We build small automation for machine shops and sell it through regional dealers.
Their customers ask for a six-axis collaborative robot arm that loads parts beside an operator.

1. Carry 3 kg anywhere within a reach of 666 mm from the shoulder axis to the last wrist axis, picking and placing for two shifts a day.
2. Weigh no more than 13 kg, so that one person can mount it. No part of it may rise above 950 mm over the bench.
3. The base and the tool turn at least 300° either way; the elbow folds at least 135° either way.
4. Base, shoulder and elbow reach 150°/s, the wrist axes 250°/s. Repeatability ±0.1 mm.
5. It works without a fence: it notices contact and stops. It holds its load when power fails, and the stop circuit doesn't depend on software.
6. IP65, against dust and coolant splash.
7. No cables outside the arm. The tool gets 24 V, 1 A and EtherCAT.
8. Our cabinet gives 48 V DC (20 A, and 40 A for a second), EtherCAT and a separate stop line, through one connector at the back of the base. Typical draw is 150 W.
9. Our bench plate has an 80 mm boss 3 mm high, four M6 on a 110 mm circle at the corners, and three 6 mm pins 5 mm high at x 40, y ±24 and x −40.7, y −25.4.
10. Tool face to ISO 9409-1-50-4-M6.
11. A dealer changes a joint in an hour with hand tools, without soldering or cutting wires, and stocks at most four kinds of joint.
12. 500 arms a year, with all parts under €4,000 an arm.
13. We mill, turn and assemble here. Regional suppliers offer castings, mouldings, sheet metal, extrusions, forgings, rubber, circuit boards and coatings; drives and bearings can be bought.

**Design reasoning**

**What full stretch asks of the shoulder**

The worst static case is the arm held level with 3 kg at 666 mm. The payload gives 3 × 9.81 × 0.666 = 19.6 N m at the shoulder, J2. I estimate the arm's own weight at another 26, so about 46 N m. Tipping the wrist puts the tool face at 576 + √(90² + 88²) = 702 mm and adds about 1 N m. Every 50 mm from the face to the load's own centre can add up to 1.5 N m more. At the elbow, J3, the same pose gives about 23 N m.

Repeatability picks the kind of gear. At 666 mm, a planetary gear with 3 arcminutes of backlash lets the tool move 0.6 mm, three times the 0.2 mm band that ±0.1 mm allows. I take strain-wave gears, each with its own crossed-roller bearing to carry the link.

**Six joints from three sizes**

Motors in the base with belts would lighten the arm, but a dealer couldn't change one joint. So each joint is a closed module with gear, motor, brake, encoders and drive.

One module size throughout would be simplest to stock. Gear, motor and brake weigh 1,110 g in size 17, 700 g in size 14 and 483 g in a slim 14. Size 17 everywhere adds 0.41 + 3 × 0.63 = 2.3 kg. That takes an 11.5 kg arm to 13.8 kg, over the limit, and J2 to about 58 N m. I use size 17 in J1 and J2, 14 in J3 and the slim 14S in the wrist. The slim gear has to be made to our drawing, which is a supply risk until a maker confirms it and its ratings.

| | Load, N m | Gear rated / peak | Brake through gear |
|---|---|---|---|
| J2 | 47 | 31 / 70 | 0.62 × 101 = 63 |
| J3 | 24 | 10 / 36 | 0.32 × 101 = 32 |
| J4 | about 5 | 8 / 23 | 0.32 × 81 = 26 |

J5 and J6 have shorter levers than J4. J1 carries no weight about its vertical axis. With about 3 kg m² stretched out, its rated 31 N m gives 10 rad/s², which is full speed in about 0.3 s. J2's peak and the arm's sideways offset tilt J1 with up to about 75 N m. That puts 75 / 0.06 = 1,250 N on each side of its bearing's 60 mm race, to be confirmed with the gear supplier.

J2 and J3 are over rated torque at full stretch and under peak. J3 must take a size 17, whose 31 N m covers its 24, and J2 a larger gear still, rated for its 47 and the heavier elbow. They are wider, heavier and dearer: J3 adds 0.41 kg besides its larger housing and, with its coupling 72 mm out instead of 62.5, sets the forearm 9.5 mm further aside; J2's higher peak tilts J1's bearing harder, which the supplier must confirm too. Until then the drives watch mean torque and temperature.

At 150°/s J2 needs 47 × 2.62 = 123 W at the output, or 176 W if the gear is 70 % efficient; its motor gives 200 W.

**Letting the forearm pass**

A forked elbow would keep both arm tubes in one plane, but it needs a second bearing in line with the gear's own. I set the forearm 102 mm to the side instead. The tubes then pass with 102 − 33 − 28 = 41 mm between them, and the same T shape serves every joint.

The upper arm is drawn 6061 tube, 66 × 2.5 mm. Bending at J2's peak is 70,000 / 7,080 = 10 MPa at the skimmed ends, so stiffness decides. The payload bends this tube enough to lower the tool by 0.08 mm; the forearm's 56 × 2 section would double that. Turned collars are bonded into the tube ends. A pin in each collar runs in one broached keyway, which sets the joints at the two ends parallel.

Links join by a spigot in a collar, with radial countersunk screws and a dowel. Axial screws would need a flange outside the body or a tool inside it. At J2's peak each of twelve M3 screws sees 70 / 0.04 / 12 = 146 N. A rubber band covers the heads, and an O-ring seals the spigot.

**Wires through a turning joint**

Drives in the cabinet would send six sets of motor and encoder wires through the base joint. With a drive board in each joint, three strands are enough: two power wires and a bus cable that also carries the stop line. They run in a stainless tube of 6.5 mm bore that turns with the output, so the motor shaft, at up to 180 / 6 × 101 = 3,030 rpm in size 17, never touches them.

J1 and J6 turn furthest. Slip rings for 20 A and EtherCAT cost more than wire, so a loose coil takes the twist: about four turns in the pedestal and over three in the tool flange, opened or wound by one turn at most. The other joints twist their strands by half a turn at most.

The motor's encoder gives the joint angle, with its error divided by the gear ratio. A second encoder on the cable tube tells which motor turn that is. Contact is found from motor current. Torque sensors would feel a lighter touch, but six of them work against the €4,000.

**Making it at 500 a year**

That is 1,000, 500 and 1,500 housings of the three sizes. Milling a T from solid wastes most of the block, so they are gravity die cast in A356. Gear, stator and rear bearing seats all open to the front and can be bored in one chucking. The elbow is cast round a sand core. Pedestal, tool flange, collars and output flanges are turned from 6061, and the motor shafts from 42CrMo4 with ground journals. The brief lists no grinding or broaching, so suppliers for both have to be found. Encoder and drive plates are laser cut. The caps are moulded in ABS, parted on a 25° slant: the rim stays above the side port, yet drops to the brake's level opposite, where hands and plugs need room. Ball bearings, encoder hubs, clamp sleeves and wire clamps are alike in all sizes.

**Assembly and a joint swap**

Stator, shaft, gear and output flange go in from the front; brake, encoders and drive board from the rear. The module's own lead gets its plugs on the bench, and the module is tested there. The upper arm's tube is screwed to J2 there too, while all its screws can be reached. The arm is then joined from the pedestal outward; bands and caps go on last. To change a joint, the dealer opens the caps, unplugs the leads, rolls back the bands and undoes the radial screws. For J1 the arm also comes off the bench, because its lead is plugged behind the base cover.

**Against the brief**

Not yet in the model that follows are the larger gears, J2's stronger brake and the shared lead; all three hold up its release.

- 3 kg, two shifts: missed for long work near full stretch. J2 sees 47 N m against 31 rated and J3 24 against 10, which shortens gear life. Short spells are under peak.
- Reach: met, 300 + 276 + 90 = 666 mm.
- Mass: 11.5 kg as drawn; whether the larger gears and their housings stay within the other 1.5 kg is to be checked. Height: met, 121.5 + 576 + 150 = 848 mm of 950 with the wrist at its worst angle.
- Base and tool rotation: met, ±360° where 300° is asked; the life of the wire coils and of the other joints' strands is to be tested. Elbow: ±155° as drawn; up to an estimated 139° the bare wrist clears the shoulder in any attitude, and beyond that the controller must check. Whether J2's larger gear leaves it clear to 135° is still to be worked out. There are no hard stops, so safe limits in the drives must spare the wires; these are still to be designed.
- Speed: to be tested; drives are set for 180 and 300°/s.
- Repeatability and contact stop: to be tested.
- Holding on power loss: met for an arm at rest, by the brakes above. Stopping from speed is missed: J2's brake has only 63 − 47 = 16 N m to spare for slowing a stretched arm on its way down, so at 16 / 3 = 5.3 rad/s² the tool may sink up to another 0.6 m from 180°/s. J2's new gear needs a stronger brake, to be worked out under its peak and tested. The wrist brakes' 26 N m exceeds the gear's 23 peak, but the rotor's inertia absorbs part of it. I estimate that inertia at 1.4 × 10⁻⁵ × 81² = 0.09 kg m² at the output, beside 0.1 for wrist and load, so J4's gear sees about 5 + (26 − 5) × 0.1 / 0.19 = 16 N m.
- Stop circuit: the stop line alone feeds brakes, gate drivers and logic, so opening it stops the arm whatever the software does. To be tested.
- IP65: to be tested. Cutting fluids can craze ABS, so the caps also need a soak under load in the shops' coolants, or a more resistant plastic.
- No outside cables: met. Tool supply: to be tested; a board in the tool flange has to make the 24 V from 48 V and pass on the bus.
- Cabinet: to be tested; I estimate 19.2 A of 20 with all motors at their 760 W, 34 A of 40 with all bridges at their peak, and 150 W typical. With their larger gears, J2's drive stays limited to 200 W and J3's to 120.
- Bench plate: places and heights met, with a recess 4 mm deep for the 3 mm boss, slots 5.5 mm deep for the 5 mm pins and four holes on 110 mm. Recess and slots are drawn at the boss's and pins' own 80 and 6 mm; the buyer has to give the plate's tolerances before the fits can be set. Tool face: met, with a 63 mm spigot, a 31.5 mm recess, and four M6 and a 6 mm pin hole on 50 mm.
- Joint swap: missed on stock. Each module is changed with its own lead, and these differ, so the three sizes make five kinds, one over the limit. With J3 in size 17, one lead common to J1 and J3 makes four; its length and plugs are to be worked out, and so is the drive board, which gets its bus through this lead in J1 and passes it on through it in J3. All leads are plugged; the hour is to be tested.
- Cost: not costed; a priced parts list has to show the €4,000 before release. Current sensing, wire coils, shared small parts and three module sizes serve it.

design.py (build123d, millimetres) builds the pieces and their assembly, and ends with product, the parts list, where each made piece names the folder of its shop programs. Its other words: bodies: what moves as one, the first standing still; joins: how the copies of a body hold; joints: a tree, each at 0 in the pose drawn; couples: gears, screws, belts and cables; cables: drawn only; order: each copy with the way it comes from, and how far; show: about six seconds of the product at work; stands: false if it is held, hung or bolted down; mounted: what a wall, door or bench holds; carries: the load of its use; yearly: how many are made in a year; spec: the ratings, loads, sizes and flows of such a product; drives: what moves each axis; tools: tool points with their payload; unit: two parts of one bought reducer or screw. Part 1 of 3:

FILE: design.py
"""Six-axis collaborative arm: 3 kg payload, 666 mm reach, six hollow-shaft joint modules in three sizes."""

import functools
import math
from collections import defaultdict
from dataclasses import dataclass

from build123d import *


# ---------------------------------------------------------------- the arm
SHOULDER_HEIGHT = 121.5
SHOULDER_OFFSET = 122.5
UPPER_ARM = 300
ELBOW_OFFSET = 102
FOREARM = 276
WRIST_OFFSET = 90
TOOL_BODY, TOOL_SPIGOT = 82, 6
PAYLOAD_KG = 3

POSE = (23.5, 25, -73, -36.5, -83.5, -0.5)
LIMITS = (360, 180, 155, 180, 180, 360)
SPEEDS = (180, 180, 180, 300, 300, 300)

# ---------------------------------------------------------------- screws
PITCH = {2: 0.4, 2.5: 0.45, 3: 0.5, 6: 1, 10: 1}
CLEARANCE = {2: 2.2, 2.5: 2.7, 3: 3.2, 6: 6.6}
CAP_HEAD = {2: 3.8, 2.5: 4.5, 3: 5.5, 6: 10}
BUTTON_HEAD = {2.5: (4.7, 1.4), 3: (5.7, 1.65)}
KEY = {2: 1.5, 2.5: 2, 3: 2.5, 6: 5}
COUNTERSUNK = 2.24  # head of ISO 10642, in diameters
TAP_ROOM = 1  # thread beyond a screw's tip
DRILL_POINT = 0.3  # in diameters

# ---------------------------------------------------------------- couplings: a spigot in a collar, radial screws under a band
BAND_WALL, BAND_TIGHT = 1.2, 1.4  # a band's bore is that much under its seat
RUNNING_GAP = 0.3
SEAT_BACK = 1  # the spigot's face bears this far behind the band
SEAT_WIDTH = 7
SPIGOT_PLAY = 0.04
SCREW_SINK = 0.15
DOWEL_D, DOWEL_LENGTH, DOWEL_DEPTH = 3, 8, 4.5
DOWEL_SEAT, DOWEL_HOLE = 2.98, 3.2  # tight in the spigot, free in the collar
CORD, CORD_CHAMFER = 1, 1.4  # the spigot's chamfer squeezes an O-ring into the collar's corner by 18 %
LEAD_IN = 0.4

# ---------------------------------------------------------------- caps
SLANT = 25
CAP_WALL, CAP_DRAFT, CAP_PROUD = 2.2, 0.6, 0.55
LIP_WIDTH, LIP_PROUD, LIP_OVERLAP, LIP_WALL = 7, 1.3, 2, 1
GASKET, GASKET_FITTED, GASKET_WIDTH = 3, 2, 3  # closed-cell foam, self-adhesive on one face
WELL_D, WELL_DEPTH, BOSS_D = 5.2, 1.3, 8
POST_ANGLES, CAP_SCREW = (75, 195, 315), 6

# ---------------------------------------------------------------- inside a module, alike in all sizes
REAR_WALL = 3
GEAR_INSET = 2
SPLINE_WIDTH, FLEX_FLANGE, FLEX_WALL = 6, 2.5, 0.4
OUTPUT_SCREW, OUTPUT_GRIP, RING_THREAD = 16, 4, 8
ROLLER = 1.5  # half a roller's diagonal
OUTPUT_WEB = 9
SEAL_WIDTH, SEAL_SECTION = 4, 4
PLATE, PLATE_HUB_D, PLATE_HUB, PLATE_BOSS = 3.5, 30, 9.5, 2.4
PLATE_BORE = 21  # passes the sleeve that presses the front bearing's inner ring onto the shaft
FRONT_BEARING, REAR_BEARING = (17, 26, 5), (15, 24, 5)  # 6803, 6802
RETAINER, RETAINER_GROOVE = (1.75, 1, 4), (26.8, 1.1)  # SB 26: wall, width, gap, and its groove. It holds the front bearing against the cam's thrust
JOURNAL_TIGHT = 0.012  # m5
PILOT_PLAY = 0.01  # of the gear and the bearing plate in their common bore, and of the cam on the shaft: the cam runs within 0.015 of the gear's axis
SHAFT_SEAL, TUBE_SEAL = (17, 23, 3), (8, 18, 5)  # they keep the grease in, outside and inside the hollow shaft
SEAL_TIGHT, LIP_TIGHT = 0.2, 0.4  # of a lip seal, in its bore and on its shaft
WAVE_WASHER = 0.8
WEB, WEB_HOLE = 8, 20
SHAFT_BORE, SHAFT_COLLAR, SHAFT_SQUARE, SHAFT_TAIL, SHAFT_FLAT = 9, 19.5, 12.5, 12, 0.4
SHAFT_INSET = 13.5  # from the gear's output face to the shaft's nose
CAM_CIRCLE, CAM_SCREWS, CAM_SCREW, CAM_GRIP, CAM_HUB_D = 13, 4, 10, 5.5, 23
SLEEVE_D, SLEEVE_LENGTH = 21, 4
GLUE_GAP = 0.04
TUBE_D, TUBE_BORE, TUBE_SEAT, TUBE_LIP, TUBE_FLAT, TUBE_EDGE = 8, 6.5, 6.2, 7.2, 0.25, 0.2
TUBE_GROUND = TUBE_D - PILOT_PLAY  # g5: it slips into its bearing, with a light retaining compound
GUARD_D, GUARD_BORE, GUARD_LENGTH = 11, 6.2, 1.8
CLAMP, CLAMP_TIGHT, CLAMP_MOUTH = 2, 0.6, 1.2  # rubber plates that slip over the harness by a slit, and are pushed into the drive plate
CLAMP_BORE, CLAMP_SLOT, CLAMP_NOSE = 3.6, (5.8, 1.7), 2.8
BRAKE_LENGTH, BRAKE_SCREW, BRAKE_ANGLES = 14, 20, (30, 150, 270)
RING_D, RING_BORE, RING_WIDTH = 28, 16, 1.5
HUB_FLANGE, HUB_BODY, HUB_WALL = 1, 4.5, 3.5
READER_D, READER_BORE, READER, READER_CIRCLE, AIR_GAP = 38, 17, 2, 33, 0.5
COUNTER = (3.5, 9, 4)  # the Wiegand sensor on the output encoder's reader
TUBE_BEARING, BEARING_FLANGE, BEARING_TIGHT = (8, 12, 3.5), (13.6, 0.8), 0.01  # MF128
ENCODER_PLATE, DRIVE_PLATE, DRIVE_PLATE_HOLE, ARM_WIDTH, FORK_WIDTH = 3.42, 1.9, 16.5, 8, 21
PILLAR_AF, LOWER_PILLAR, UPPER_PILLAR, SPACER = 4.5, 24, 13, 3
LOWER_STUD, UPPER_STUD, POST_STUD, PILLAR_THREAD = 5, 8, 11, 6
BOARD, BOARD_HOLE = 1.6, 16
PAD, PAD_SIZE, PAD_AT = 2.5, (14, 9), (13.7, 102)  # the thermal pad, which the bridge squeezes to 2: radius and angle of its middle
MOTOR_LEAD, BRAKE_LEAD, FAST_LEAD, SLOW_LEAD = 112, 232, 172, 290  # angles of the four sockets from the port
LEAD_SWING, LEAD_BOW = 35, 4  # slack: a reader stands this angle before its socket, and the other two leads bow this far
READER_LEAD_R, READER_TAB, LEAD_HOLE, NOTCH_WIDTH, NOTCH_DEPTH = 22.5, (8, 7), 4.5, 13, 4
WIRE_D, BUS_D, MOTOR_D, SIGNAL_D, TOOL_WIRE_D, TOOL_BUS_D = 1.8, 2.4, 3, 1.3, 1, 1.8
BEND = 3.1  # of a cable, in its diameters
PORT_BEND = 9.8  # radius of the harness behind a port
POWER_PLUG, BUS_PLUG = (19.6, 10.2, 5.2), (7, 10.75, 4.25)  # along the cable, across, high
POWER_GRIP, POWER_SOCKET, POLE_PITCH, POLE_HOLE = 6.5, 9, 5, 1.9  # XT30
MOTOR_PLUG, BRAKE_PLUG, ENCODER_PLUG = (6.3, 8.4, 15), (4.25, 5.75, 7.3), (2.9, 8, 6.3)

# the harness is three loose strands: in a cable tube they lie in a triangle, in a port side by side
STRANDS = {"plus": (0.9, 0.9), "minus": (0.9, -0.9), "bus": (-1, 0)}
PORT_ROW = {"plus": WIRE_D / 2, "minus": -WIRE_D / 2, "bus": -WIRE_D - BUS_D / 2}
TUBE_POWER, TUBE_BUS, PORT_POWER, PORT_BUS = 148, 279, 135, 203  # headings from where they rise to their plugs

# heights above the web's rear face
FAST_HUB_Z = BRAKE_LENGTH + AIR_GAP
ENCODER_PLATE_Z = LOWER_PILLAR
SLOW_HUB_Z = ENCODER_PLATE_Z + ENCODER_PLATE + READER + AIR_GAP
HUB_LENGTH = RING_WIDTH + HUB_FLANGE + HUB_BODY
TUBE_STOP = 1
SLOW_HUB_LENGTH = HUB_LENGTH + TUBE_STOP + GUARD_LENGTH
DRIVE_PLATE_Z = ENCODER_PLATE_Z + ENCODER_PLATE + UPPER_PILLAR
BOARD_Z = DRIVE_PLATE_Z + DRIVE_PLATE + SPACER


@dataclass(frozen=True)
class Size:
    """A size of joint module. Its origin is where the axes of the T cross; +Z runs to the cap, +X out of the side port."""

    name: str
    d: float
    front: float  # to the output end
    rear: float  # to the cap's end
    seam: float  # to the cap's edge, on the axis
    port: float  # to the port's band
    band: float
    blend: float
    cap_edge: float
    post_r: float
    post: float
    spigot: float
    screw: float
    radial_screws: int
    radial_length: float
    gear_d: float
    gear_length: float
    pitch_d: float
    spline_d: float
    race_d: float
    fixed_circle: float
    fixed_screws: int
    fixed_length: float
    output_circle: float
    output_screws: int
    ratio: int
    stator_d: float
    stack: float
    winding: float
    rotor_d: float
    brake_d: float
    brake_torque: float
    lead_r: float
    rated: float
    peak: float
    watts: int
    grams: tuple  # gear, stator, rotor, brake

    r = property(lambda s: s.d / 2)
    gear_z = property(lambda s: GEAR_INSET - s.front)
    gear_back = property(lambda s: s.gear_z + s.gear_length)
    ring_z = property(lambda s: s.gear_z + SPLINE_WIDTH + AIR_GAP)
    shoulder_z = property(lambda s: s.gear_back + PLATE)
    stack_z = property(lambda s: s.shoulder_z + 1 + s.winding)
    web_z = property(lambda s: s.stack_z + s.stack + s.winding + 1)
    sleeve_z = property(lambda s: s.web_z - AIR_GAP - SLEEVE_LENGTH)
    deck_z = property(lambda s: s.web_z + WEB)
    nose_z = property(lambda s: s.gear_z + SHAFT_INSET)
    face_z = property(lambda s: -s.front - s.band - SEAT_BACK)
    board_top = property(lambda s: s.deck_z + BOARD_Z + BOARD)
    board_r = property(lambda s: s.post_r + 4)
    plate_r = property(lambda s: s.lead_r - 3.5)
    sleeve_r = property(lambda s: max(s.stator_d / 2 + 3, s.post_r + 2.5))
    harness_x = property(lambda s: min(s.sleeve_r + 1.7, s.r - REAR_WALL - 3.5))
    brake_circle = property(lambda s: s.brake_d - 6)
    fixed_thread = property(lambda s: s.ring_z + s.fixed_length - s.shoulder_z + TAP_ROOM)
    collar_r = property(lambda s: s.r - BAND_WALL)
    radial_z = property(lambda s: s.band / 2 + 0.1)
    dowel_y = property(lambda s: (s.spigot - SEAT_WIDTH) / 2)
    radial_angles = property(lambda s: spread(s.radial_screws, 90 - 90 / s.radial_screws))
    output_angles = property(lambda s: spread(s.output_screws, 90 + 90 / s.radial_screws))
    fixed_angles = property(lambda s: spread(s.fixed_screws, 180 / s.fixed_screws))
    radial_thread = property(lambda s: s.radial_length + SCREW_SINK - (s.collar_r - s.spigot / 2) + TAP_ROOM)


# J2 bears 46 N m and J3 23: over rated and under peak, so that pose is for short spells, and the drives watch their mean torque and temperature.
# Through the gear the brakes give 63 N m at J2 and 32 at J3: they hold that pose, and stay under the peak when they close at speed.
LARGE = Size(
    "17", d=90.6, front=61.5, rear=77.5, seam=36.5, port=50.5, band=10.5, blend=5, cap_edge=10, post_r=33, post=12,
    spigot=80, screw=3, radial_screws=12, radial_length=10,
    gear_d=80, gear_length=26.5, pitch_d=43, spline_d=60, race_d=60.6, fixed_circle=74, fixed_screws=12, fixed_length=30, output_circle=54, output_screws=16, ratio=101,
    stator_d=64, stack=25, winding=5, rotor_d=38, brake_d=48, brake_torque=0.62, lead_r=30.5, rated=31, peak=70, watts=200, grams=(580, 300, 110, 120))
MEDIUM = Size(
    "14", d=76, front=53.5, rear=68, seam=25, port=42.5, band=9, blend=4, cap_edge=10, post_r=28, post=8,
    spigot=66, screw=3, radial_screws=8, radial_length=10,
    gear_d=70, gear_length=23.5, pitch_d=35.5, spline_d=50, race_d=50.6, fixed_circle=64, fixed_screws=8, fixed_length=25, output_circle=44, output_screws=8, ratio=101,
    stator_d=54, stack=16, winding=4, rotor_d=32, brake_d=39, brake_torque=0.32, lead_r=26, rated=10, peak=36, watts=120, grams=(410, 160, 50, 80))
SMALL = Size(
    "14S", d=66, front=44.5, rear=69.5, seam=31.5, port=38.5, band=7, blend=5, cap_edge=6.5, post_r=24.5, post=8,
    spigot=56, screw=2.5, radial_screws=8, radial_length=8,
    gear_d=60, gear_length=23.5, pitch_d=35.5, spline_d=48, race_d=44, fixed_circle=54.5, fixed_screws=6, fixed_length=25, output_circle=42, output_screws=8, ratio=81,
    stator_d=48, stack=10, winding=3.5, rotor_d=29, brake_d=39, brake_torque=0.32, lead_r=22.5, rated=8, peak=23, watts=80, grams=(290, 85, 28, 80))
SIZES = (LARGE, MEDIUM, SMALL)
PORT_DRAFT, PORT_STEP = 2, 2.5  # the cast pocket behind a port

# ---------------------------------------------------------------- tubes and elbow
UPPER_TUBE_D, UPPER_TUBE_WALL = 66, 2.5
FORE_TUBE_D, FORE_TUBE_WALL = 56, 2
COLLAR_FLANGE, COLLAR_NOSE, NOSE_WALL, NOSE_PLAY, TUBE_SKIM = 2.5, 20, 2.5, 0.1, 0.2
COLLARS = {LARGE: (UPPER_TUBE_D, UPPER_TUBE_WALL, 7), MEDIUM: (UPPER_TUBE_D, UPPER_TUBE_WALL, 3), SMALL: (FORE_TUBE_D, FORE_TUBE_WALL, 2.5)}  # tube, wall, fillet
KEY_DEPTH, KEY_PLAY, KEY_ANGLE = 1, 0.02, {LARGE: 0, MEDIUM: 0, SMALL: 90}  # a pin in each nose runs in the tube's one keyway, and sets the joints parallel
ELBOW_THROAT = 6.5
ELBOW_RISE = MEDIUM.r + ELBOW_THROAT
ELBOW_RUN = ELBOW_OFFSET - MEDIUM.front - MEDIUM.band
ELBOW_WALL, ELBOW_RING = 4, 8

# ---------------------------------------------------------------- pedestal
FOOT, FOOT_CORNER, FOOT_HEIGHT, FLAT_TOP = 89, 4, 8, 45
FLARE_R, FLARE_KNEE, FLARE_SWEEP = 61.5, 12, 40
PEDESTAL_HEIGHT = SHOULDER_HEIGHT - LARGE.front - LARGE.band
BOLT_CIRCLE = 110
BOLT_COUNTERBORE = 11.1  # 11, opened to the corner by the nearest cutter
RECESS_D, RECESS_DEPTH, REBATE_D, OPENING_D = 80, 4, 70, 59
SLOT_WIDTH, SLOT_DEPTH, SLOT_X, SLOT_SPACING = 6, 5.5, 40, 48
SEAT_CIRCLE, SEAT_ANGLE = 96, 58
COVER, COVER_SEAT_D, COVER_SEAT, COVER_CIRCLE, COVER_SCREW = 1.9, 79, 8, 74, 5  # sunk, so that the centring recess stays free
INLET_Z, INLET_FLANGE, INLET_THICK, INLET_D, INLET_LENGTH, INLET_SCREWS, INLET_HOLE, INLET_SCREW = 24, 32, 4.5, 23, 10, 25, 20, 10
INLET_PLUGS, INLET_PLUG_Y = {"power": (2, (20, *POWER_PLUG[1:])), "bus": (13, (18, 10, POWER_PLUG[2]))}, -8  # x and size of the two in-line plugs on the cover
INLET_LOOP, INLET_LOOP_AT = {"plus": 9, "minus": 11, "bus": 13.2}, (-9, 11)  # radii and centre of the loop in the connector's leads, which lets the cover be laid open
BASE_COIL, BASE_COIL_PITCH, BASE_COIL_TURNS = {"plus": 17, "minus": 18.8, "bus": 20.9}, 3.4, 4  # radii of the coil that takes J1's twist

# ---------------------------------------------------------------- tool flange, ISO 9409-1-50-4-M6
TOOL_SPIGOT_D, TOOL_CIRCLE, TOOL_RECESS, TOOL_PIN, TOOL_DEPTH = 63, 50, 31.5, 6, 6
RELIEF_D, RELIEF_ANGLE, RELIEF_CORNER = 45, 60, 3
TOOL_BAND = 11.5
TOOL_LENGTH = TOOL_BODY + TOOL_SPIGOT - SMALL.front - SMALL.band
TOOL_LEDGE, TOOL_FLOOR, TOOL_FLOOR_D = 23.5, 27.5, 29
TOOL_BOARD_R, TOOL_BOARD_CIRCLE, TOOL_BOARD_ANGLES, TOOL_BOARD_SCREW = 20.5, 35, (60, 180, 300), 6
OUTLET_Z, OUTLET_D, OUTLET_MOUTH = 18, 12, 7.5  # the tool's socket lies flush
OUTLET_THREAD, OUTLET_LENGTH, OUTLET_SPOT, OUTLET_RIM = 10, 8, 2.1, 1.5
TOOL_PLUG, TOOL_LEAD_PLUG, TOOL_PLUG_R, TOOL_PLUG_ANGLE = (7, 13.25, 4.25), (7, 10.25, 4.25), 11.5, 240
TOOL_LEAD_D, TOOL_LEAD_X, TOOL_LEAD_BEND = 2, -3.5, 6.2  # the tool connector's lead crosses the board and turns back into its plug
TOOL_COIL, TOOL_COIL_PITCH, TOOL_COIL_TURNS = {"plus": 11.1, "minus": 12.1, "bus": 13.5}, 2.2, 3  # radii of the coil that takes J6's twist
CLIP, CLIP_WINDOW, CLIP_R, CLIP_ANGLE = (5.4, 3, 3.8), (3.8, 1.8), 12.5, 203

LOW = (Align.CENTER, Align.CENTER, Align.MIN)
HIGH = (Align.CENTER, Align.CENTER, Align.MAX)
PORT = Plane(origin=(0, 0, 0), x_dir=(0, 0, 1), z_dir=(1, 0, 0)).location  # turns +Z out of the side port, and back
OVER = Rot(180, 0, 0)


# ================================================================ helpers
def spread(count, first=0):
    return [first + k * 360 / count for k in range(count)]


def polar(r, angle):
    return r * math.cos(math.radians(angle)), r * math.sin(math.radians(angle))


def tan(angle):
    return math.tan(math.radians(angle))


def around(r, angles, z=0):
    """Places on a circle, +Z up."""
    return [Pos(*polar(r, a), z) for a in angles]


def radially(r, angles, z):
    """Places on a cylinder, +Z pointing outward."""
    return [Rot(0, 0, a) * Pos(r, 0, z) * Rot(0, 90, 0) for a in angles]


def contour(corners):
    """Corners (r, z) or (r, z, edge) as points (r, z, radius of the arc that ends there). A positive edge is a chamfer, a negative one a radius."""
    points = []
    for k, (r, z, *edge) in enumerate(corners):
        if not edge:
            points.append((r, z, 0))
            continue
        here = Vector(r, z)
        back, ahead = ((Vector(*corners[i % len(corners)][:2]) - here).normalized() for i in (k - 1, k + 1))
        leg = edge[0] if edge[0] > 0 else -edge[0] / tan(back.get_angle(ahead) / 2)
        a, b = here + back * leg, here + ahead * leg
        points += [(a.X, a.Y, 0), (b.X, b.Y, 0 if edge[0] > 0 else math.copysign(edge[0], back.cross(ahead).Z))]
    return points


def section(*runs):
    """The half section of a round piece, from runs of corners."""
    points = contour([corner for run in runs for corner in run])
    with BuildSketch(Plane.XZ) as sketch:
        with BuildLine():
            for a, b in zip(points, points[1:] + points[:1]):
                if b[2]:
                    RadiusArc(a[:2], b[:2], b[2])
                elif math.dist(a[:2], b[:2]) > 1e-6:
                    Line(a[:2], b[:2])
        make_face()
    return sketch.sketch


def ring(bore, outside, z0, z1, edge=0):
    """The half section of a plain ring."""
    return section([(d / 2, z, edge) if edge else (d / 2, z) for d, z in ((bore, z0), (outside, z0), (outside, z1), (bore, z1))])


def slanted(s, rise=0):
    """The plane of a cap's edge, moved along the axis."""
    return Plane(origin=(0, 0, s.seam + rise), x_dir=(1, 0, tan(SLANT)), z_dir=(-tan(SLANT), 0, 1))


def collar_run(s, back=0):
    """The collar of a coupling, from its band's edge over the end to the seat. Its frame has z = 0 at that edge and +Z toward the spigot's owner."""
    end = s.band - RUNNING_GAP
    return [(s.collar_r, -back), (s.collar_r, end, 0.2), (s.spigot / 2, end, LEAD_IN), (s.spigot / 2, -SEAT_BACK)]


@functools.cache
def socket_cut(s):
    """What is cut from a solid end to make the collar of a coupling: band seat, bore, countersunk holes and dowel hole."""
    with BuildPart() as cut:
        revolve(section(collar_run(s), [(0, -SEAT_BACK), (0, s.band + 5), (s.r + 1, s.band + 5), (s.r + 1, 0)]), Axis.Z)
        with Locations((0, s.dowel_y, -SEAT_BACK)):
            Cylinder(DOWEL_HOLE / 2, DOWEL_DEPTH, align=HIGH)
        add(countersinks(s))
    return cut.part


@functools.cache
def countersinks(s):
    head, hole = COUNTERSUNK * s.screw / 2 + 2 * SCREW_SINK, CLEARANCE[s.screw] / 2
    with BuildPart() as cut:
        with Locations(*radially(s.collar_r + SCREW_SINK, s.radial_angles, s.radial_z)):
            Cone(hole, head, head - hole, align=HIGH)
            Cylinder(hole, s.collar_r - s.spigot / 2 + 0.5, align=HIGH)
    return cut.part


@functools.cache
def spigot_holes(s):
    """The blind radial threads and the dowel hole of a spigot, in the coupling's frame."""
    with BuildPart() as cut:
        with Locations(*radially(s.spigot / 2, s.radial_angles, s.radial_z)):
            Cylinder(s.screw / 2, s.radial_thread, align=HIGH)
        with Locations((0, s.dowel_y, -SEAT_BACK)):
            Cylinder(DOWEL_SEAT / 2, DOWEL_LENGTH / 2, align=LOW)
    return cut.part


# ================================================================ housings, caps, bands
@functools.cache
def tee(s, spare=10):
    """The outside of a module, too long at its three ends: two equal cylinders, and a blend that is broadest half way round."""
    with BuildPart() as skin:
        for angle in range(-88, 89, 8):
            w, y = polar(s.r, angle)
            front, rear, port = -s.front - spare, s.rear + spare, s.port + s.band + spare
            with BuildSketch(Plane.XZ.offset(y)) as cut:
                Polygon((-w, front), (w, front), (w, -w), (port, -w), (port, w), (w, w), (w, rear), (-w, rear), align=None)
                crotch = [v for v in cut.vertices() if abs(v.X - w) + abs(abs(v.Y) - w) < 1e-6]
                fillet(crotch, s.blend * (1 + 1.4 * math.sin(math.radians(2 * angle)) ** 2))
        loft()
    return skin.part


def housing_bore(s):
    """Gear seat, stator seat, winding room, rear bearing seat and the room under the cap."""
    gear, stator, bearing = s.gear_d / 2, s.stator_d / 2, REAR_BEARING[1] / 2
    stack_end, bearing_end = s.stack_z + s.stack, s.web_z + REAR_BEARING[2] + WAVE_WASHER
    return [(gear + LEAD_IN, -s.front - 1), (gear + LEAD_IN, -s.front), (gear, -s.front + LEAD_IN), (gear, s.shoulder_z), (stator, s.shoulder_z, 0.3),
            (stator, stack_end), (stator - 1, stack_end), (stator - 1, s.web_z), (bearing, s.web_z, 0.3), (bearing, bearing_end),
            (WEB_HOLE / 2, bearing_end), (WEB_HOLE / 2, s.deck_z), (s.r - REAR_WALL, s.deck_z), (s.r - REAR_WALL, s.rear)]


@functools.cache
def port_pocket(s):
    """The cast pocket behind the port. It follows the motor's sleeve, and opens into the room under the cap for the harness."""
    mouth, step = s.spigot / 2 - SEAT_WIDTH, s.shoulder_z + s.fixed_thread + 3.5
    with BuildPart() as pocket:
        with Locations(PORT):
            Cone(mouth - s.port * tan(PORT_DRAFT), mouth, s.port, align=LOW)
        sleeve = [(0, -s.r), (s.gear_d / 2 + PORT_STEP, -s.r), (s.gear_d / 2 + PORT_STEP, step - 1, -1.5), (s.sleeve_r, step, -1.5), (s.sleeve_r, s.r), (0, s.r)]
        revolve(section(sleeve), Axis.Z, mode=Mode.SUBTRACT)
    return pocket.part


def make_housing(s):
    with BuildPart() as housing:
        add(tee(s))
        split(bisect_by=Plane.XY.offset(-s.front))
        split(bisect_by=slanted(s, LIP_OVERLAP), keep=Keep.BOTTOM)
        split(bisect_by=Plane.YZ.offset(s.port + s.band), keep=Keep.BOTTOM)
        revolve(section(housing_bore(s), [(0, s.rear), (0, -s.front - 1)]), Axis.Z, mode=Mode.SUBTRACT)
        add(port_pocket(s), mode=Mode.SUBTRACT)
        with Locations(PORT * Pos(0, 0, s.port)):
            add(socket_cut(s), mode=Mode.SUBTRACT)
        with Locations(*around(s.fixed_circle / 2, s.fixed_angles, s.shoulder_z)):
            Cylinder(s.screw / 2, s.fixed_thread, align=LOW, mode=Mode.SUBTRACT)
        with Locations(*around(s.brake_circle / 2, BRAKE_ANGLES, s.deck_z)):
            Cylinder(2.5 / 2, WEB, align=HIGH, mode=Mode.SUBTRACT)
        with Locations(*around(s.post_r, POST_ANGLES, s.deck_z)):
            Cylinder(2.5 / 2, LOWER_STUD + 0.7, align=HIGH, mode=Mode.SUBTRACT)
        with Locations(*around(s.lead_r, [MOTOR_LEAD], s.web_z - 1)):
            Cylinder(LEAD_HOLE / 2, WEB + 1, align=LOW, mode=Mode.SUBTRACT)
            Cone(0, LEAD_HOLE / 2, DRILL_POINT * LEAD_HOLE, align=HIGH, mode=Mode.SUBTRACT)
    return housing.part


def cap_cup(s, grow, top, edge):
    """The half section of a drafted cup that closes the module's rear."""
    low = s.seam - (s.r + 5) * tan(SLANT)
    r = s.r + CAP_PROUD + grow
    return section([(0, low), (r, low), (r - (top - low) * tan(CAP_DRAFT), top, -edge), (0, top)])


@functools.cache
def cap_outside(s):
    with BuildPart() as outside:
        revolve(cap_cup(s, LIP_PROUD, s.rear, 1), Axis.Z)
        split(bisect_by=slanted(s, LIP_WIDTH), keep=Keep.BOTTOM)
        revolve(cap_cup(s, 0, s.rear, s.cap_edge), Axis.Z)
        split(bisect_by=slanted(s))
        with Locations(*around(s.post_r, POST_ANGLES, s.rear - WELL_DEPTH)):
            Cylinder(WELL_D / 2, 2 * WELL_DEPTH, align=LOW, mode=Mode.SUBTRACT)
    return outside.part


def make_cap(s):
    seat = LIP_OVERLAP + GASKET_FITTED / math.cos(math.radians(SLANT))
    with BuildPart() as room:
        revolve(cap_cup(s, LIP_PROUD - LIP_WALL, s.rear, 1), Axis.Z)
        split(bisect_by=slanted(s, seat), keep=Keep.BOTTOM)
        revolve(cap_cup(s, -CAP_WALL, s.rear - CAP_WALL, s.cap_edge - CAP_WALL), Axis.Z)
        with Locations(*around(s.post_r, POST_ANGLES, s.board_top + s.post)):
            Cone(BOSS_D / 2 - 0.5, BOSS_D / 2 + 0.5, 3, align=LOW, mode=Mode.SUBTRACT)
    with BuildPart() as cap:
        add(cap_outside(s))
        add(room.part, mode=Mode.SUBTRACT)
        with Locations(*around(s.post_r, POST_ANGLES, s.rear)):
            Hole(CLEARANCE[2.5] / 2, 5)
    return cap.part


def make_cap_gasket(s):
    half_axes = lambda r: (r / math.cos(math.radians(SLANT)), r)
    with BuildPart() as gasket:
        with BuildSketch():
            Ellipse(*half_axes(s.r - 0.1))
            Ellipse(*half_axes(s.r - 0.1 - GASKET_WIDTH), mode=Mode.SUBTRACT)
        extrude(amount=GASKET)
    return gasket.part


def band_section(s, width):
    bore, end = s.collar_r - BAND_TIGHT / 2, width - RUNNING_GAP
    return [(bore, 0), (s.r, 0), (s.r, end), (bore, end)]


def make_band(s, width):
    with BuildPart() as band:
        revolve(section(band_section(s, width)), Axis.Z)
    return band.part


# ================================================================ the made pieces inside a module
def output_flange_runs(s):
    spigot, land, pilot = (s.spigot - SPIGOT_PLAY) / 2, s.gear_d / 2 - SEAL_SECTION, s.spline_d / 2
    skirt, seat, back = -s.front + SEAL_WIDTH + 1, s.gear_z - TUBE_SEAT, s.gear_z - OUTPUT_WEB
    recess, tube = s.output_circle / 2 - 4.5, (TUBE_D + GLUE_GAP) / 2
    return {
        "spigot": [(spigot, s.face_z, CORD_CHAMFER), (spigot, -s.front, 0.3)],
        "land": [(land, -s.front), (land, skirt, 0.6)],
        "pilot": [(pilot, skirt, 0.3), (pilot, s.gear_z)],
        "tube seat": [(tube, s.gear_z, 0.3), (tube, seat)],
        "passage": [(TUBE_LIP / 2, seat), (TUBE_LIP / 2, back + GUARD_LENGTH)],
        "guard seat": [(GUARD_D / 2, back + GUARD_LENGTH), (GUARD_D / 2, back, 0.3)],
        "recess": [(recess, back), (recess, s.face_z, 0.3)],
    }


def make_output_flange(s):
    with BuildPart() as flange:
        revolve(section(*output_flange_runs(s).values()), Axis.Z)
        with Locations(*[p * OVER for p in around(s.output_circle / 2, s.output_angles, s.face_z)]):
            CounterBoreHole(CLEARANCE[s.screw] / 2, CAP_HEAD[s.screw] / 2 + 0.25, s.gear_z - OUTPUT_GRIP - s.face_z, s.gear_z - s.face_z)
        with Locations((0, 0, s.face_z + SEAT_BACK)):
            add(spigot_holes(s), mode=Mode.SUBTRACT)
    return flange.part


def cable_tube_ends(s):
    return s.gear_z - TUBE_SEAT, s.deck_z + SLOW_HUB_Z + HUB_LENGTH


def make_cable_tube(s):
    with BuildPart() as tube:
        revolve(ring(TUBE_BORE, TUBE_GROUND, *cable_tube_ends(s), TUBE_EDGE), Axis.Z)
        with Locations((TUBE_FLAT - TUBE_D / 2, 0, cable_tube_ends(s)[1])):  # the flat for the encoder hub's set screw
            Box(1, TUBE_D, HUB_BODY, align=(Align.MAX, Align.CENTER, Align.MAX), mode=Mode.SUBTRACT)
    return tube.part


def bearing_plate_runs(s):
    rim, hub, nose = (s.gear_d - PILOT_PLAY) / 2, PLATE_HUB_D / 2, s.shoulder_z - PLATE_HUB
    bearing, seal, lip, groove = FRONT_BEARING[1] / 2, SHAFT_SEAL[1] / 2, PLATE_BORE / 2, RETAINER_GROOVE[0] / 2
    seal_z, bearing_z, groove_z, end = nose + SHAFT_SEAL[2], s.shoulder_z - FRONT_BEARING[2], s.shoulder_z + RETAINER_GROOVE[1], s.shoulder_z + PLATE_BOSS
    return {
        "boss": [(hub, end, 0.2), (hub, s.shoulder_z)],
        "rim": [(rim, s.shoulder_z, LEAD_IN), (rim, s.gear_back)],
        "hub": [(hub, s.gear_back), (hub, nose, LEAD_IN)],
        "seal seat": [(seal, nose, 0.3), (seal, seal_z), (lip, seal_z)],
        "bearing seat": [(lip, bearing_z - AIR_GAP), (seal, bearing_z - AIR_GAP), (seal, bearing_z), (bearing, bearing_z)],
        "groove": [(bearing, s.shoulder_z), (groove, s.shoulder_z), (groove, groove_z), (bearing, groove_z)],
        "mouth": [(bearing, end, 0.3)],
    }


def make_bearing_plate(s):
    with BuildPart() as plate:
        revolve(section(*bearing_plate_runs(s).values()), Axis.Z)
        with Locations(*around(s.fixed_circle / 2, s.fixed_angles, s.shoulder_z)):
            Hole(CLEARANCE[s.screw] / 2)
    return plate.part


def motor_shaft_runs(s):
    front, rear = ((bearing[0] + JOURNAL_TIGHT) / 2 for bearing in (FRONT_BEARING, REAR_BEARING))
    seat, collar, tail, bore = FRONT_BEARING[0] / 2, SHAFT_COLLAR / 2, SHAFT_TAIL / 2, SHAFT_BORE / 2
    hub = s.deck_z + FAST_HUB_Z
    end = hub + HUB_LENGTH - AIR_GAP
    return {
        "nose": [(front, s.nose_z, 0.5), (front, s.shoulder_z), (collar, s.shoulder_z, 0.2)],
        "body": [(collar, s.stack_z), (seat, s.stack_z), (seat, s.web_z, 0.3), (rear, s.web_z), (rear, hub, LEAD_IN), (tail, hub), (tail, end, 0.3)],
        "bore": [(bore, end), (bore, s.nose_z)],
    }


def make_motor_shaft(s):
    runs = motor_shaft_runs(s)
    end = runs["bore"][0][1]
    with BuildPart() as shaft:
        revolve(section(*runs.values()), Axis.Z)
        with BuildSketch(Plane.XY.offset(s.deck_z + BRAKE_LENGTH / 2)):  # the square that drives the brake disc
            Circle(SHAFT_COLLAR)
            Rectangle(SHAFT_SQUARE, SHAFT_SQUARE, mode=Mode.SUBTRACT)
        extrude(amount=BRAKE_LENGTH, mode=Mode.SUBTRACT)
        with Locations((SHAFT_FLAT - SHAFT_TAIL / 2, 0, end)):  # the flat for the encoder hub's set screw
            Box(2, SHAFT_TAIL, HUB_LENGTH - AIR_GAP, align=(Align.MAX, Align.CENTER, Align.MAX), mode=Mode.SUBTRACT)
        with Locations(*around(CAM_CIRCLE / 2, spread(CAM_SCREWS, 45), s.nose_z)):
            Cylinder(2 / 2, CAM_SCREW - CAM_GRIP + TAP_ROOM, align=LOW, mode=Mode.SUBTRACT)
    return shaft.part


def clamp_sleeve_runs():
    bore = (FRONT_BEARING[0] + GLUE_GAP) / 2
    return {"outside": [(SLEEVE_D / 2, 0, 0.3), (SLEEVE_D / 2, SLEEVE_LENGTH)], "bore": [(bore, SLEEVE_LENGTH), (bore, 0, 0.3)]}


def make_clamp_sleeve():
    with BuildPart() as sleeve:
        revolve(section(*clamp_sleeve_runs().values()), Axis.Z)
    return sleeve.part


def encoder_hub_runs(shaft, length):
    """A hub with its magnet ring's pilot at z = 0. The one on the cable tube is longer, and holds a guard ring."""
    bore, body, pilot, back = shaft / 2 + 0.015, shaft / 2 + HUB_WALL, (RING_BORE - GLUE_GAP) / 2, RING_WIDTH + HUB_FLANGE
    end = [(bore, length, 0.3)] if length == HUB_LENGTH else [
        (GUARD_D / 2, length, 0.3), (GUARD_D / 2, length - GUARD_LENGTH), (TUBE_LIP / 2, length - GUARD_LENGTH), (TUBE_LIP / 2, HUB_LENGTH), (bore, HUB_LENGTH)]
    return {
        "pilot": [(pilot, 0, 0.3), (pilot, RING_WIDTH), (RING_D / 2, RING_WIDTH)],
        "body": [(RING_D / 2, back), (body, back), (body, length, 0.3)],
        "end": end,
        "mouth": [(bore, 0, 0.3)],
    }


SET_SCREW_Z = RING_WIDTH + HUB_FLANGE + HUB_BODY / 2
FAST_HUB, SLOW_HUB = (SHAFT_TAIL, HUB_LENGTH), (TUBE_D, SLOW_HUB_LENGTH)


def make_encoder_hub(shaft, length):
    with BuildPart() as hub:
        revolve(section(*encoder_hub_runs(shaft, length).values()), Axis.Z)
        with Locations(*radially(0, [180], SET_SCREW_Z)):
            Cylinder(2.5 / 2, RING_D, align=LOW, mode=Mode.SUBTRACT)
    return hub.part


def spider(s):
    """A plate's outline: a hub and three arms, between which fingers reach the sockets under the board's rim."""
    with BuildSketch() as outline:
        Circle(s.plate_r)
        with Locations(*[Rot(0, 0, angle) * Pos(s.post_r / 2, 0) for angle in POST_ANGLES]):
            SlotCenterToCenter(s.post_r, ARM_WIDTH)
        fillet([v for v in outline.vertices() if abs(math.hypot(v.X, v.Y) - s.plate_r) < 1e-4], 2)
        with Locations(*around(s.post_r, POST_ANGLES)):
            Circle(CLEARANCE[2.5] / 2, mode=Mode.SUBTRACT)
    return outline.sketch


FAST_READER, SLOW_READER = FAST_LEAD - LEAD_SWING, SLOW_LEAD - LEAD_SWING
READER_SCREWS = [reader + side for reader in (FAST_READER, SLOW_READER) for side in (90, -90)]
TUBE_BEARING_SEAT = TUBE_BEARING[1] - BEARING_TIGHT
OUTWARD = (Align.MIN, Align.CENTER)


def make_encoder_plate(s):
    with BuildPart() as plate:
        extrude(spider(s), ENCODER_PLATE)
        Hole(TUBE_BEARING_SEAT / 2)
        with Locations(*around(READER_CIRCLE / 2, READER_SCREWS)):
            Hole(2 / 2)
    return plate.part


def make_drive_plate(s):
    with BuildPart() as plate:
        with BuildSketch():
            add(spider(s))
            RectangleRounded(s.harness_x + 2, FORK_WIDTH, 1.5, align=OUTWARD)  # the fork for the port clamp; the harness's plugs pass it
            with Locations((s.harness_x - NOTCH_DEPTH, 0)):
                RectangleRounded(s.r, NOTCH_WIDTH, 2, align=OUTWARD, mode=Mode.SUBTRACT)
        extrude(amount=DRIVE_PLATE)
        Hole(DRIVE_PLATE_HOLE / 2)
    return plate.part


def make_tube_clamp():
    """Holds the harness in the middle of the turning guard ring, clear of it all round."""
    with BuildPart() as clamp:
        with BuildSketch():
            Circle((DRIVE_PLATE_HOLE + CLAMP_TIGHT) / 2)
            Circle(CLAMP_BORE / 2, mode=Mode.SUBTRACT)
            Rectangle(DRIVE_PLATE_HOLE, CLAMP_MOUTH, align=OUTWARD, mode=Mode.SUBTRACT)
        extrude(amount=CLAMP)
    return clamp.part


def make_port_clamp():
    """Slips over the harness by its mouth, which the drive plate's fork then closes."""
    with BuildPart() as clamp:
        with BuildSketch():
            with Locations((-NOTCH_DEPTH, 0)):
                RectangleRounded(NOTCH_DEPTH + CLAMP_NOSE, NOTCH_WIDTH + CLAMP_TIGHT, 2, align=OUTWARD)
            with Locations((0, -BUS_D / 2)):
                SlotOverall(*CLAMP_SLOT, rotation=90, mode=Mode.SUBTRACT)
                Rectangle(NOTCH_DEPTH, CLAMP_MOUTH, align=(Align.MAX, Align.CENTER), mode=Mode.SUBTRACT)
            with Locations((0, PORT_ROW["bus"])):
                Circle((BUS_D - CLAMP_TIGHT / 2) / 2, mode=Mode.SUBTRACT)
        extrude(amount=CLAMP)
    return clamp.part


def make_drive_board(s):
    with BuildPart() as board:
        with BuildSketch():
            Circle(s.board_r)
            with Locations((s.harness_x - NOTCH_DEPTH - 0.5, 0)):
                RectangleRounded(s.r, NOTCH_WIDTH + 1, 2, align=OUTWARD, mode=Mode.SUBTRACT)
        extrude(amount=BOARD)
        Hole(BOARD_HOLE / 2)
        with Locations(*around(s.post_r, POST_ANGLES)):
            Hole(CLEARANCE[2.5] / 2)
        with Locations(*[side_plug_place(s, f"{end} power") * Pos(POWER_PLUG[0], pole(strand)) for end in ("tube", "port") for strand in ("plus", "minus")]):
            Hole(POLE_HOLE / 2)
    return board.part


# ================================================================ pedestal, tubes, elbow, tool flange
def shifted(run, dz):
    return [(r, z + dz, *edge) for r, z, *edge in run]


def pedestal_runs():
    collar = shifted(collar_run(LARGE), PEDESTAL_HEIGHT)
    return {
        "outside": [(FLARE_R, 0), (FLARE_R, FLARE_KNEE, -FLARE_SWEEP), (LARGE.r, PEDESTAL_HEIGHT - 1), (LARGE.r, PEDESTAL_HEIGHT), *collar[:2]],
        "socket": [*collar[2:], (OPENING_D / 2, PEDESTAL_HEIGHT - SEAT_BACK, 0.5)],
        "rebate": [(OPENING_D / 2, COVER_SEAT + GASKET_FITTED), (REBATE_D / 2, COVER_SEAT + GASKET_FITTED), (REBATE_D / 2, COVER_SEAT)],
        "recess": [(COVER_SEAT_D / 2, COVER_SEAT), (COVER_SEAT_D / 2, RECESS_DEPTH), (RECESS_D / 2, RECESS_DEPTH), (RECESS_D / 2, 0, LEAD_IN)],
    }


def locating_slots():
    """Two straight slots, and a curved seat with its mouth, for three 6 mm pins in the bench."""
    straight = SlotCenterToCenter(2 * SLOT_WIDTH, SLOT_WIDTH, mode=Mode.PRIVATE)
    curved = SlotArc(CenterArc((0, 0), SEAT_CIRCLE / 2, 180, 90 - SEAT_ANGLE, mode=Mode.PRIVATE), SLOT_WIDTH, mode=Mode.PRIVATE)
    mouth = Pos(*polar(SEAT_CIRCLE / 2, 270 - SEAT_ANGLE)) * Pos(-SLOT_WIDTH, 0) * straight
    return [*[Pos(SLOT_X + SLOT_WIDTH, side * SLOT_SPACING / 2) * straight for side in (1, -1)], curved, mouth]


LOCATING_SLOTS = locating_slots()
INLET = Rot(0, 0, 90) * Pos(FOOT / 2, 0, INLET_Z) * PORT  # at the back
INLET_HOLES = [INLET * Pos(x * INLET_SCREWS / 2, y * INLET_SCREWS / 2) for x in (1, -1) for y in (1, -1)]
CORNERS = spread(4, 45)


def make_pedestal():
    with BuildPart() as pedestal:
        revolve(section(*pedestal_runs().values()), Axis.Z)
        with BuildSketch():
            Circle(FOOT)
            RectangleRounded(FOOT, FOOT, FOOT_CORNER, mode=Mode.SUBTRACT)
        extrude(amount=FLAT_TOP, mode=Mode.SUBTRACT)
        with BuildSketch(Plane.XY.offset(FOOT_HEIGHT)):
            with PolarLocations(BOLT_CIRCLE / 2 + BOLT_COUNTERBORE / 2, 4, 45):
                SlotCenterToCenter(BOLT_COUNTERBORE, BOLT_COUNTERBORE)
        extrude(amount=PEDESTAL_HEIGHT, mode=Mode.SUBTRACT)
        with Locations(*around(BOLT_CIRCLE / 2, CORNERS)):
            Hole(CLEARANCE[6] / 2)
        for slot in LOCATING_SLOTS:
            extrude(slot, SLOT_DEPTH, dir=(0, 0, 1), mode=Mode.SUBTRACT)
        with Locations(*around(COVER_CIRCLE / 2, CORNERS, COVER_SEAT)):
            Cylinder(2 / 2, COVER_SCREW - COVER + TAP_ROOM, align=LOW, mode=Mode.SUBTRACT)
        with Locations(INLET):
            Cylinder(INLET_HOLE / 2, FOOT / 4, align=HIGH, mode=Mode.SUBTRACT)
        with Locations(*INLET_HOLES):
            Cylinder(3 / 2, INLET_SCREW - INLET_THICK + TAP_ROOM, align=HIGH, mode=Mode.SUBTRACT)
        with Locations((0, 0, PEDESTAL_HEIGHT)):
            add(countersinks(LARGE), mode=Mode.SUBTRACT)
        with Locations((0, -LARGE.dowel_y, PEDESTAL_HEIGHT - SEAT_BACK)):
            Cylinder(DOWEL_HOLE / 2, DOWEL_DEPTH, align=HIGH, mode=Mode.SUBTRACT)
    return pedestal.part


def make_base_cover():
    with BuildPart() as cover:
        Cylinder(COVER_SEAT_D / 2 - RUNNING_GAP, COVER, align=LOW)
        with BuildSketch():
            with PolarLocations(COVER_CIRCLE / 2 + CLEARANCE[2], len(CORNERS), CORNERS[0]):
                SlotCenterToCenter(2 * CLEARANCE[2], CLEARANCE[2])
        extrude(amount=COVER, mode=Mode.SUBTRACT)
    return cover.part


def make_base_gasket():
    with BuildPart() as gasket:
        with BuildSketch():
            Circle(REBATE_D / 2 - 0.5)
            Circle(OPENING_D / 2 + 1, mode=Mode.SUBTRACT)
        extrude(amount=GASKET)
    return gasket.part


def collar_height(s):
    """From the band's edge to the end of the tube."""
    return s.band + COLLAR_FLANGE + COLLARS[s][2]


def tube_collar_runs(s):
    d, wall, sweep = COLLARS[s]
    spigot, top, nose = (s.spigot - SPIGOT_PLAY) / 2, collar_height(s), d / 2 - wall + TUBE_SKIM - NOSE_PLAY / 2
    wide = d / 2 - wall - NOSE_WALL
    narrow = min(wide, math.floor(s.spigot / 2 - s.radial_thread - NOSE_WALL))  # leaves a floor under the radial holes
    return {
        "spigot": [(spigot, -SEAT_BACK, CORD_CHAMFER), (spigot, s.band), (s.r, s.band, 0.2)],
        "neck": [(s.r, s.band + COLLAR_FLANGE, -1), (d / 2, s.band + COLLAR_FLANGE, -sweep + 0.2), (d / 2, top), (nose, top), (nose, top + COLLAR_NOSE, 0.6)],
        "nose bore": [(wide, top + COLLAR_NOSE, LEAD_IN), (wide, s.band)],
        "spigot bore": [(narrow, s.band), (narrow, -SEAT_BACK, LEAD_IN)],
    }


def key_place(s):
    """Where the key pin's hole enters the nose."""
    nose, top = tube_collar_runs(s)["neck"][3]
    return radially(nose, [KEY_ANGLE[s]], top + COLLAR_NOSE / 2)[0]


def make_tube_collar(s):
    with BuildPart() as collar:
        revolve(section(*tube_collar_runs(s).values()), Axis.Z)
        add(spigot_holes(s), mode=Mode.SUBTRACT)
        with Locations(key_place(s)):
            Cylinder(DOWEL_SEAT / 2, 2 * NOSE_WALL, align=HIGH, mode=Mode.SUBTRACT)
    return collar.part


UPPER_TUBE = (UPPER_TUBE_D, UPPER_TUBE_WALL, UPPER_ARM - LARGE.port - collar_height(LARGE) - MEDIUM.port - collar_height(MEDIUM))
FORE_TUBE = (FORE_TUBE_D, FORE_TUBE_WALL, FOREARM - ELBOW_RISE - SMALL.port - 2 * collar_height(SMALL))


def arm_tube_runs(d, wall, length):
    bore, seat, deep = d / 2 - wall, d / 2 - wall + TUBE_SKIM, COLLAR_NOSE + 1
    return {
        "outside": [(d / 2, 0), (d / 2, length)],
        "top": [(seat, length, LEAD_IN), (seat, length - deep), (bore, length - deep - TUBE_SKIM)],
        "bottom": [(bore, deep + TUBE_SKIM), (seat, deep), (seat, 0, LEAD_IN)],
    }


def keyway(d, wall):
    """How far it reaches from the axis, and its width."""
    return d / 2 - wall + TUBE_SKIM + KEY_DEPTH, DOWEL_D + KEY_PLAY


def make_arm_tube(d, wall, length):
    with BuildPart() as tube:
        revolve(section(*arm_tube_runs(d, wall, length).values()), Axis.Z)
        Box(*keyway(d, wall), length, align=(*OUTWARD, Align.MIN), mode=Mode.SUBTRACT)
    return tube.part


ELBOW_MOUTH = Pos(ELBOW_RISE, 0, -ELBOW_RUN) * PORT  # the forearm's coupling, seen from the one on J3


@functools.cache
def elbow_body(wall=0):
    """Circles fanned about the throat, which narrow from J3's diameter to the wrists'."""
    with BuildPart() as body:
        for angle in range(0, 91, 10):
            r = MEDIUM.r + (SMALL.r - MEDIUM.r) * math.sin(math.radians(angle)) ** 2
            x, z = polar(1, angle)
            centre = Vector(ELBOW_RISE, 0, 0) - Vector(x, 0, z) * (ELBOW_THROAT + r)
            with BuildSketch(Plane(centre, x_dir=(x, 0, z), z_dir=(-z, 0, x))):
                Circle(r - wall)
        loft()
    return body.part

@functools.cache
def elbow_room():
    """The cored hollow, which narrows to a seat ring at each end."""
    with BuildPart() as room:
        add(elbow_body(ELBOW_WALL))
        split(bisect_by=Plane.XY.offset(-ELBOW_RING), keep=Keep.BOTTOM)
        split(bisect_by=Plane.YZ.offset(ELBOW_RISE - ELBOW_RING), keep=Keep.BOTTOM)
        for s, place in ((MEDIUM, Pos()), (SMALL, ELBOW_MOUTH)):
            with Locations(place * Pos(0, 0, -ELBOW_RING - 2)):
                Cylinder(s.spigot / 2 - SEAT_WIDTH, ELBOW_RING + 2 + s.band + 2, align=LOW)
    return room.part


def make_elbow():
    with BuildPart() as elbow:
        add(elbow_body())
        for s, place in ((MEDIUM, Pos()), (SMALL, ELBOW_MOUTH)):
            with Locations(place):
                Cylinder(s.collar_r + 0.5, s.band, align=LOW)
                add(socket_cut(s), mode=Mode.SUBTRACT)
        add(elbow_room(), mode=Mode.SUBTRACT)
    return elbow.part


def tool_flange_runs():
    """In the frame of J6's coupling: the tool face looks along -Z."""
    body, cavity = TOOL_SPIGOT - TOOL_LENGTH, SMALL.spigot / 2 - SEAT_WIDTH
    collar = collar_run(SMALL, TOOL_BAND - SMALL.band)
    return {
        "face": [(TOOL_SPIGOT_D / 2 - 0.01, -TOOL_LENGTH, LEAD_IN), (TOOL_SPIGOT_D / 2 - 0.01, body), (SMALL.r, body, LEAD_IN)],
        "collar": [(SMALL.r, SMALL.band - TOOL_BAND, 0.5), *collar[:2]],
        "cavity": [*collar[2:], (cavity, -SEAT_BACK, LEAD_IN), (cavity, -TOOL_LEDGE), (TOOL_FLOOR_D / 2, -TOOL_LEDGE), (TOOL_FLOOR_D / 2, -TOOL_FLOOR), (0, -TOOL_FLOOR)],
        "recess": [(0, TOOL_DEPTH - TOOL_LENGTH), (TOOL_RECESS / 2, TOOL_DEPTH - TOOL_LENGTH), (TOOL_RECESS / 2, -TOOL_LENGTH, LEAD_IN)],
    }


def tool_spigot_outline():
    """The spigot with its three reliefs; the pin's side stays whole."""
    with BuildSketch() as spigot:
        Circle(TOOL_SPIGOT_D / 2)
        for angle in (90, 180, 270):
            Polygon((0, 0), polar(SMALL.d, angle - RELIEF_ANGLE / 2), polar(SMALL.d, angle + RELIEF_ANGLE / 2), align=None, mode=Mode.SUBTRACT)
        Circle(RELIEF_D / 2)
        fillet([v for v in spigot.vertices() if v.X < RELIEF_D / 2], RELIEF_CORNER)
    return spigot.sketch


OUTLET = radially(SMALL.r - OUTLET_SPOT, [0], -OUTLET_Z)[0]


def make_tool_flange():
    with BuildPart() as flange:
        revolve(section(*tool_flange_runs().values()), Axis.Z)
        with BuildSketch(Plane.XY.offset(-TOOL_LENGTH)):
            Circle(SMALL.d)
            add(tool_spigot_outline(), mode=Mode.SUBTRACT)
        extrude(amount=TOOL_SPIGOT, mode=Mode.SUBTRACT)
        with Locations(*around(TOOL_CIRCLE / 2, CORNERS, -TOOL_LENGTH)):
            Cylinder(6 / 2, TOOL_DEPTH + 1.5, align=LOW, mode=Mode.SUBTRACT)
        with Locations((TOOL_CIRCLE / 2, 0, -TOOL_LENGTH)):
            Cylinder(TOOL_PIN / 2, TOOL_DEPTH, align=LOW, mode=Mode.SUBTRACT)
        with Locations(*around(TOOL_BOARD_CIRCLE / 2, TOOL_BOARD_ANGLES, -TOOL_LEDGE)):
            Cylinder(2.5 / 2, TOOL_BOARD_SCREW - BOARD + TAP_ROOM, align=HIGH, mode=Mode.SUBTRACT)
        with Locations(OUTLET):
            Cylinder(OUTLET_THREAD / 2, SMALL.r / 2, align=HIGH, mode=Mode.SUBTRACT)
            Cylinder(OUTLET_D / 2, OUTLET_SPOT + 1, align=LOW, mode=Mode.SUBTRACT)
        add(countersinks(SMALL), mode=Mode.SUBTRACT)
        with Locations((0, SMALL.dowel_y, -SEAT_BACK)):
            Cylinder(DOWEL_HOLE / 2, DOWEL_DEPTH, align=HIGH, mode=Mode.SUBTRACT)
    return flange.part


def make_tool_board():
    with BuildPart() as board:
        Cylinder(TOOL_BOARD_R, BOARD, align=LOW)
        with Locations(*around(TOOL_BOARD_CIRCLE / 2, TOOL_BOARD_ANGLES)):
            Hole(CLEARANCE[2.5] / 2)
    return board.part


# ================================================================ bought units
def make_circular_spline(s):
    with BuildPart() as spline:
        revolve(ring(s.pitch_d + 0.6, s.spline_d - 0.02, s.gear_z, s.gear_z + SPLINE_WIDTH, 0.4), Axis.Z)
        with Locations(*around(s.output_circle / 2, s.output_angles)):
            Hole(CLEARANCE[s.screw] / 2)
    return spline.part


def raceway(s, grow):
    """The line between the rings of the crossed-roller bearing. The rollers run behind the inner ring's threads, in the slim unit on a smaller circle."""
    rim, r, step, back = s.spline_d / 2 + 0.3 + grow, s.race_d / 2 + grow, s.gear_z + SPLINE_WIDTH + RING_THREAD + 0.5, s.gear_back - FLEX_FLANGE - AIR_GAP
    middle = (step + back) / 2
    return [(rim, step + grow), (r, step + grow), (r, middle - ROLLER), (r + ROLLER, middle), (r, middle + ROLLER)]


def make_inner_ring(s):
    race, bore, front, back = raceway(s, 0), s.pitch_d / 2 + 1, s.gear_z + SPLINE_WIDTH, s.gear_back - FLEX_FLANGE - AIR_GAP
    with BuildPart() as inner:
        revolve(section([(bore, front), (race[0][0], front)], race, [(race[-1][0], back), (bore, back)]), Axis.Z)
        with Locations(*around(s.output_circle / 2, s.output_angles, front)):
            Cylinder(s.screw / 2, RING_THREAD, align=LOW, mode=Mode.SUBTRACT)
    return inner.part


def make_outer_ring(s):
    race, rim, back = raceway(s, 0.05), (s.gear_d - PILOT_PLAY) / 2, s.gear_back - FLEX_FLANGE
    with BuildPart() as outer:
        revolve(section([(rim, s.ring_z, 0.3), (race[0][0], s.ring_z)], race, [(race[-1][0], back), (rim, back)]), Axis.Z)
        with Locations(*around(s.fixed_circle / 2, s.fixed_angles)):
            Hole(CLEARANCE[s.screw] / 2)
    return outer.part


def o_ring_bore(s):
    return s.fixed_circle - 7.5


def make_flexspline(s):
    """A hat: toothed rim, thin cup, diaphragm and flange."""
    bore, rim, flange = s.pitch_d / 2 - FLEX_WALL, s.gear_d / 2 - 0.05, o_ring_bore(s) / 2 - 1.2
    front, teeth, back = s.gear_z + AIR_GAP, s.gear_z + SPLINE_WIDTH + 1, s.gear_back
    with BuildPart() as flexspline:
        revolve(section([(bore, front), (bore + 0.65, front), (bore + 0.65, teeth), (bore + FLEX_WALL, teeth + 1), (bore + FLEX_WALL, back - 1.4), (flange, back - 1.4),
                         (flange, back - FLEX_FLANGE), (rim, back - FLEX_FLANGE), (rim, back, 0.3), (flange, back), (flange, back - 1), (bore, back - 1)]), Axis.Z)
        revolve(ring(o_ring_bore(s) - 0.3, o_ring_bore(s) + 2.3, back - 0.8, back), Axis.Z, mode=Mode.SUBTRACT)
        with Locations(*around(s.fixed_circle / 2, s.fixed_angles)):
            Hole(CLEARANCE[s.screw] / 2)
    return flexspline.part


def make_wave_generator(s):
    """The cam with its thin ball bearing, a hub that fits over the shaft's nose, and a seat for the tube's seal in front of the screws."""
    rim, hub, nose = s.pitch_d / 2 - FLEX_WALL - 0.05, CAM_HUB_D / 2, (FRONT_BEARING[0] + JOURNAL_TIGHT + PILOT_PLAY) / 2
    front, back, bore = s.gear_z + AIR_GAP, s.gear_z + AIR_GAP + SPLINE_WIDTH, SHAFT_BORE / 2
    with BuildPart() as cam:
        revolve(section([(bore, front), (rim, front, 0.3), (rim, back, 0.3), (hub, back), (hub, s.nose_z + 3), (nose, s.nose_z + 3, 0.3), (nose, s.nose_z), (bore, s.nose_z)]), Axis.Z)
        for z in (front, back - 1):
            revolve(ring(2 * rim - 7, 2 * rim - 2, z, z + 1), Axis.Z, mode=Mode.SUBTRACT)
        with Locations(Pos(0, 0, front) * OVER):
            CounterBoreHole((CAM_CIRCLE + CAP_HEAD[2]) / 2 + 0.1, TUBE_SEAL[1] / 2, TUBE_SEAL[2], s.nose_z - CAM_GRIP - front)
        with Locations(*around(CAM_CIRCLE / 2, spread(CAM_SCREWS, 45))):
            Hole(CLEARANCE[2] / 2)
    return cam.part


def make_stator(s, slots=12):
    bore, rim = s.rotor_d / 2 + 0.5, (s.stator_d - GLUE_GAP) / 2
    with BuildPart() as stator:
        revolve(ring(2 * bore, 2 * rim, s.stack_z, s.stack_z + s.stack), Axis.Z)
        revolve(ring(2 * bore + 2, s.stator_d - 3, s.stack_z - s.winding, s.stack_z + s.stack + s.winding, 1), Axis.Z)
        with Locations(*radially(bore - 1, spread(slots), s.stack_z + s.stack / 2)):
            Box(s.stack + 2 * s.winding, 1.5, rim - bore - 3, align=LOW, mode=Mode.SUBTRACT)
    return stator.part


def make_rotor(s, magnets=10):
    with BuildPart() as rotor:
        revolve(ring(FRONT_BEARING[0] + GLUE_GAP, s.rotor_d, s.stack_z, s.sleeve_z, 0.3), Axis.Z)
        with Locations(*radially(s.rotor_d / 2 - 2, spread(magnets), s.stack_z)):
            Box(3 * s.stack, 1, 3, align=LOW, mode=Mode.SUBTRACT)
    return rotor.part


DISC_Z, DISC = 9.5, 2.5


def make_brake(s):
    """Coil body with a pilot, armature and end plate."""
    with BuildPart() as brake:
        revolve(ring(REAR_BEARING[0] + 1, s.brake_d, 0, BRAKE_LENGTH, 0.3), Axis.Z)
        revolve(ring(REAR_BEARING[0] + 1, WEB_HOLE - 0.05, -1.5, 0.5, 0.3), Axis.Z)
        revolve(ring(REAR_BEARING[0], s.brake_d - 10, DISC_Z - 0.1, DISC_Z + DISC + 0.1), Axis.Z, mode=Mode.SUBTRACT)
        revolve(ring(s.brake_d - 2, s.brake_d, DISC_Z, DISC_Z + DISC), Axis.Z, mode=Mode.SUBTRACT)
        with Locations(Rot(0, 0, BRAKE_LEAD) * Pos(s.brake_d / 2 + 1.5, 0, 3)):
            Box(6, 4, 4, align=LOW)
        with Locations(*around(s.brake_circle / 2, BRAKE_ANGLES)):
            Hole(CLEARANCE[2.5] / 2)
    return brake.part


def make_brake_disc(s):
    with BuildPart() as disc:
        with BuildSketch(Plane.XY.offset(DISC_Z)):
            Circle(s.brake_d / 2 - 5.5)
            Rectangle(SHAFT_SQUARE + 0.06, SHAFT_SQUARE + 0.06, mode=Mode.SUBTRACT)
        extrude(amount=DISC)
    return disc.part


def make_reader(counts_turns):
    with BuildPart() as reader:
        with BuildSketch():
            Circle(READER_D / 2)
            with Locations((READER_LEAD_R - 2, 0)):
                RectangleRounded(*READER_TAB, 1)
            Circle(READER_BORE / 2, mode=Mode.SUBTRACT)
            with Locations(*around(READER_CIRCLE / 2, (90, -90))):
                Circle(CLEARANCE[2] / 2, mode=Mode.SUBTRACT)
        extrude(amount=READER)
        if counts_turns:
            with Locations((-READER_CIRCLE / 2, 0, READER)):
                Box(*COUNTER, align=LOW)
    return reader.part


@functools.cache
def make_ring(bore, outside, width, edge=0):
    with BuildPart() as part:
        revolve(ring(bore, outside, 0, width, edge), Axis.Z)
    return part.part
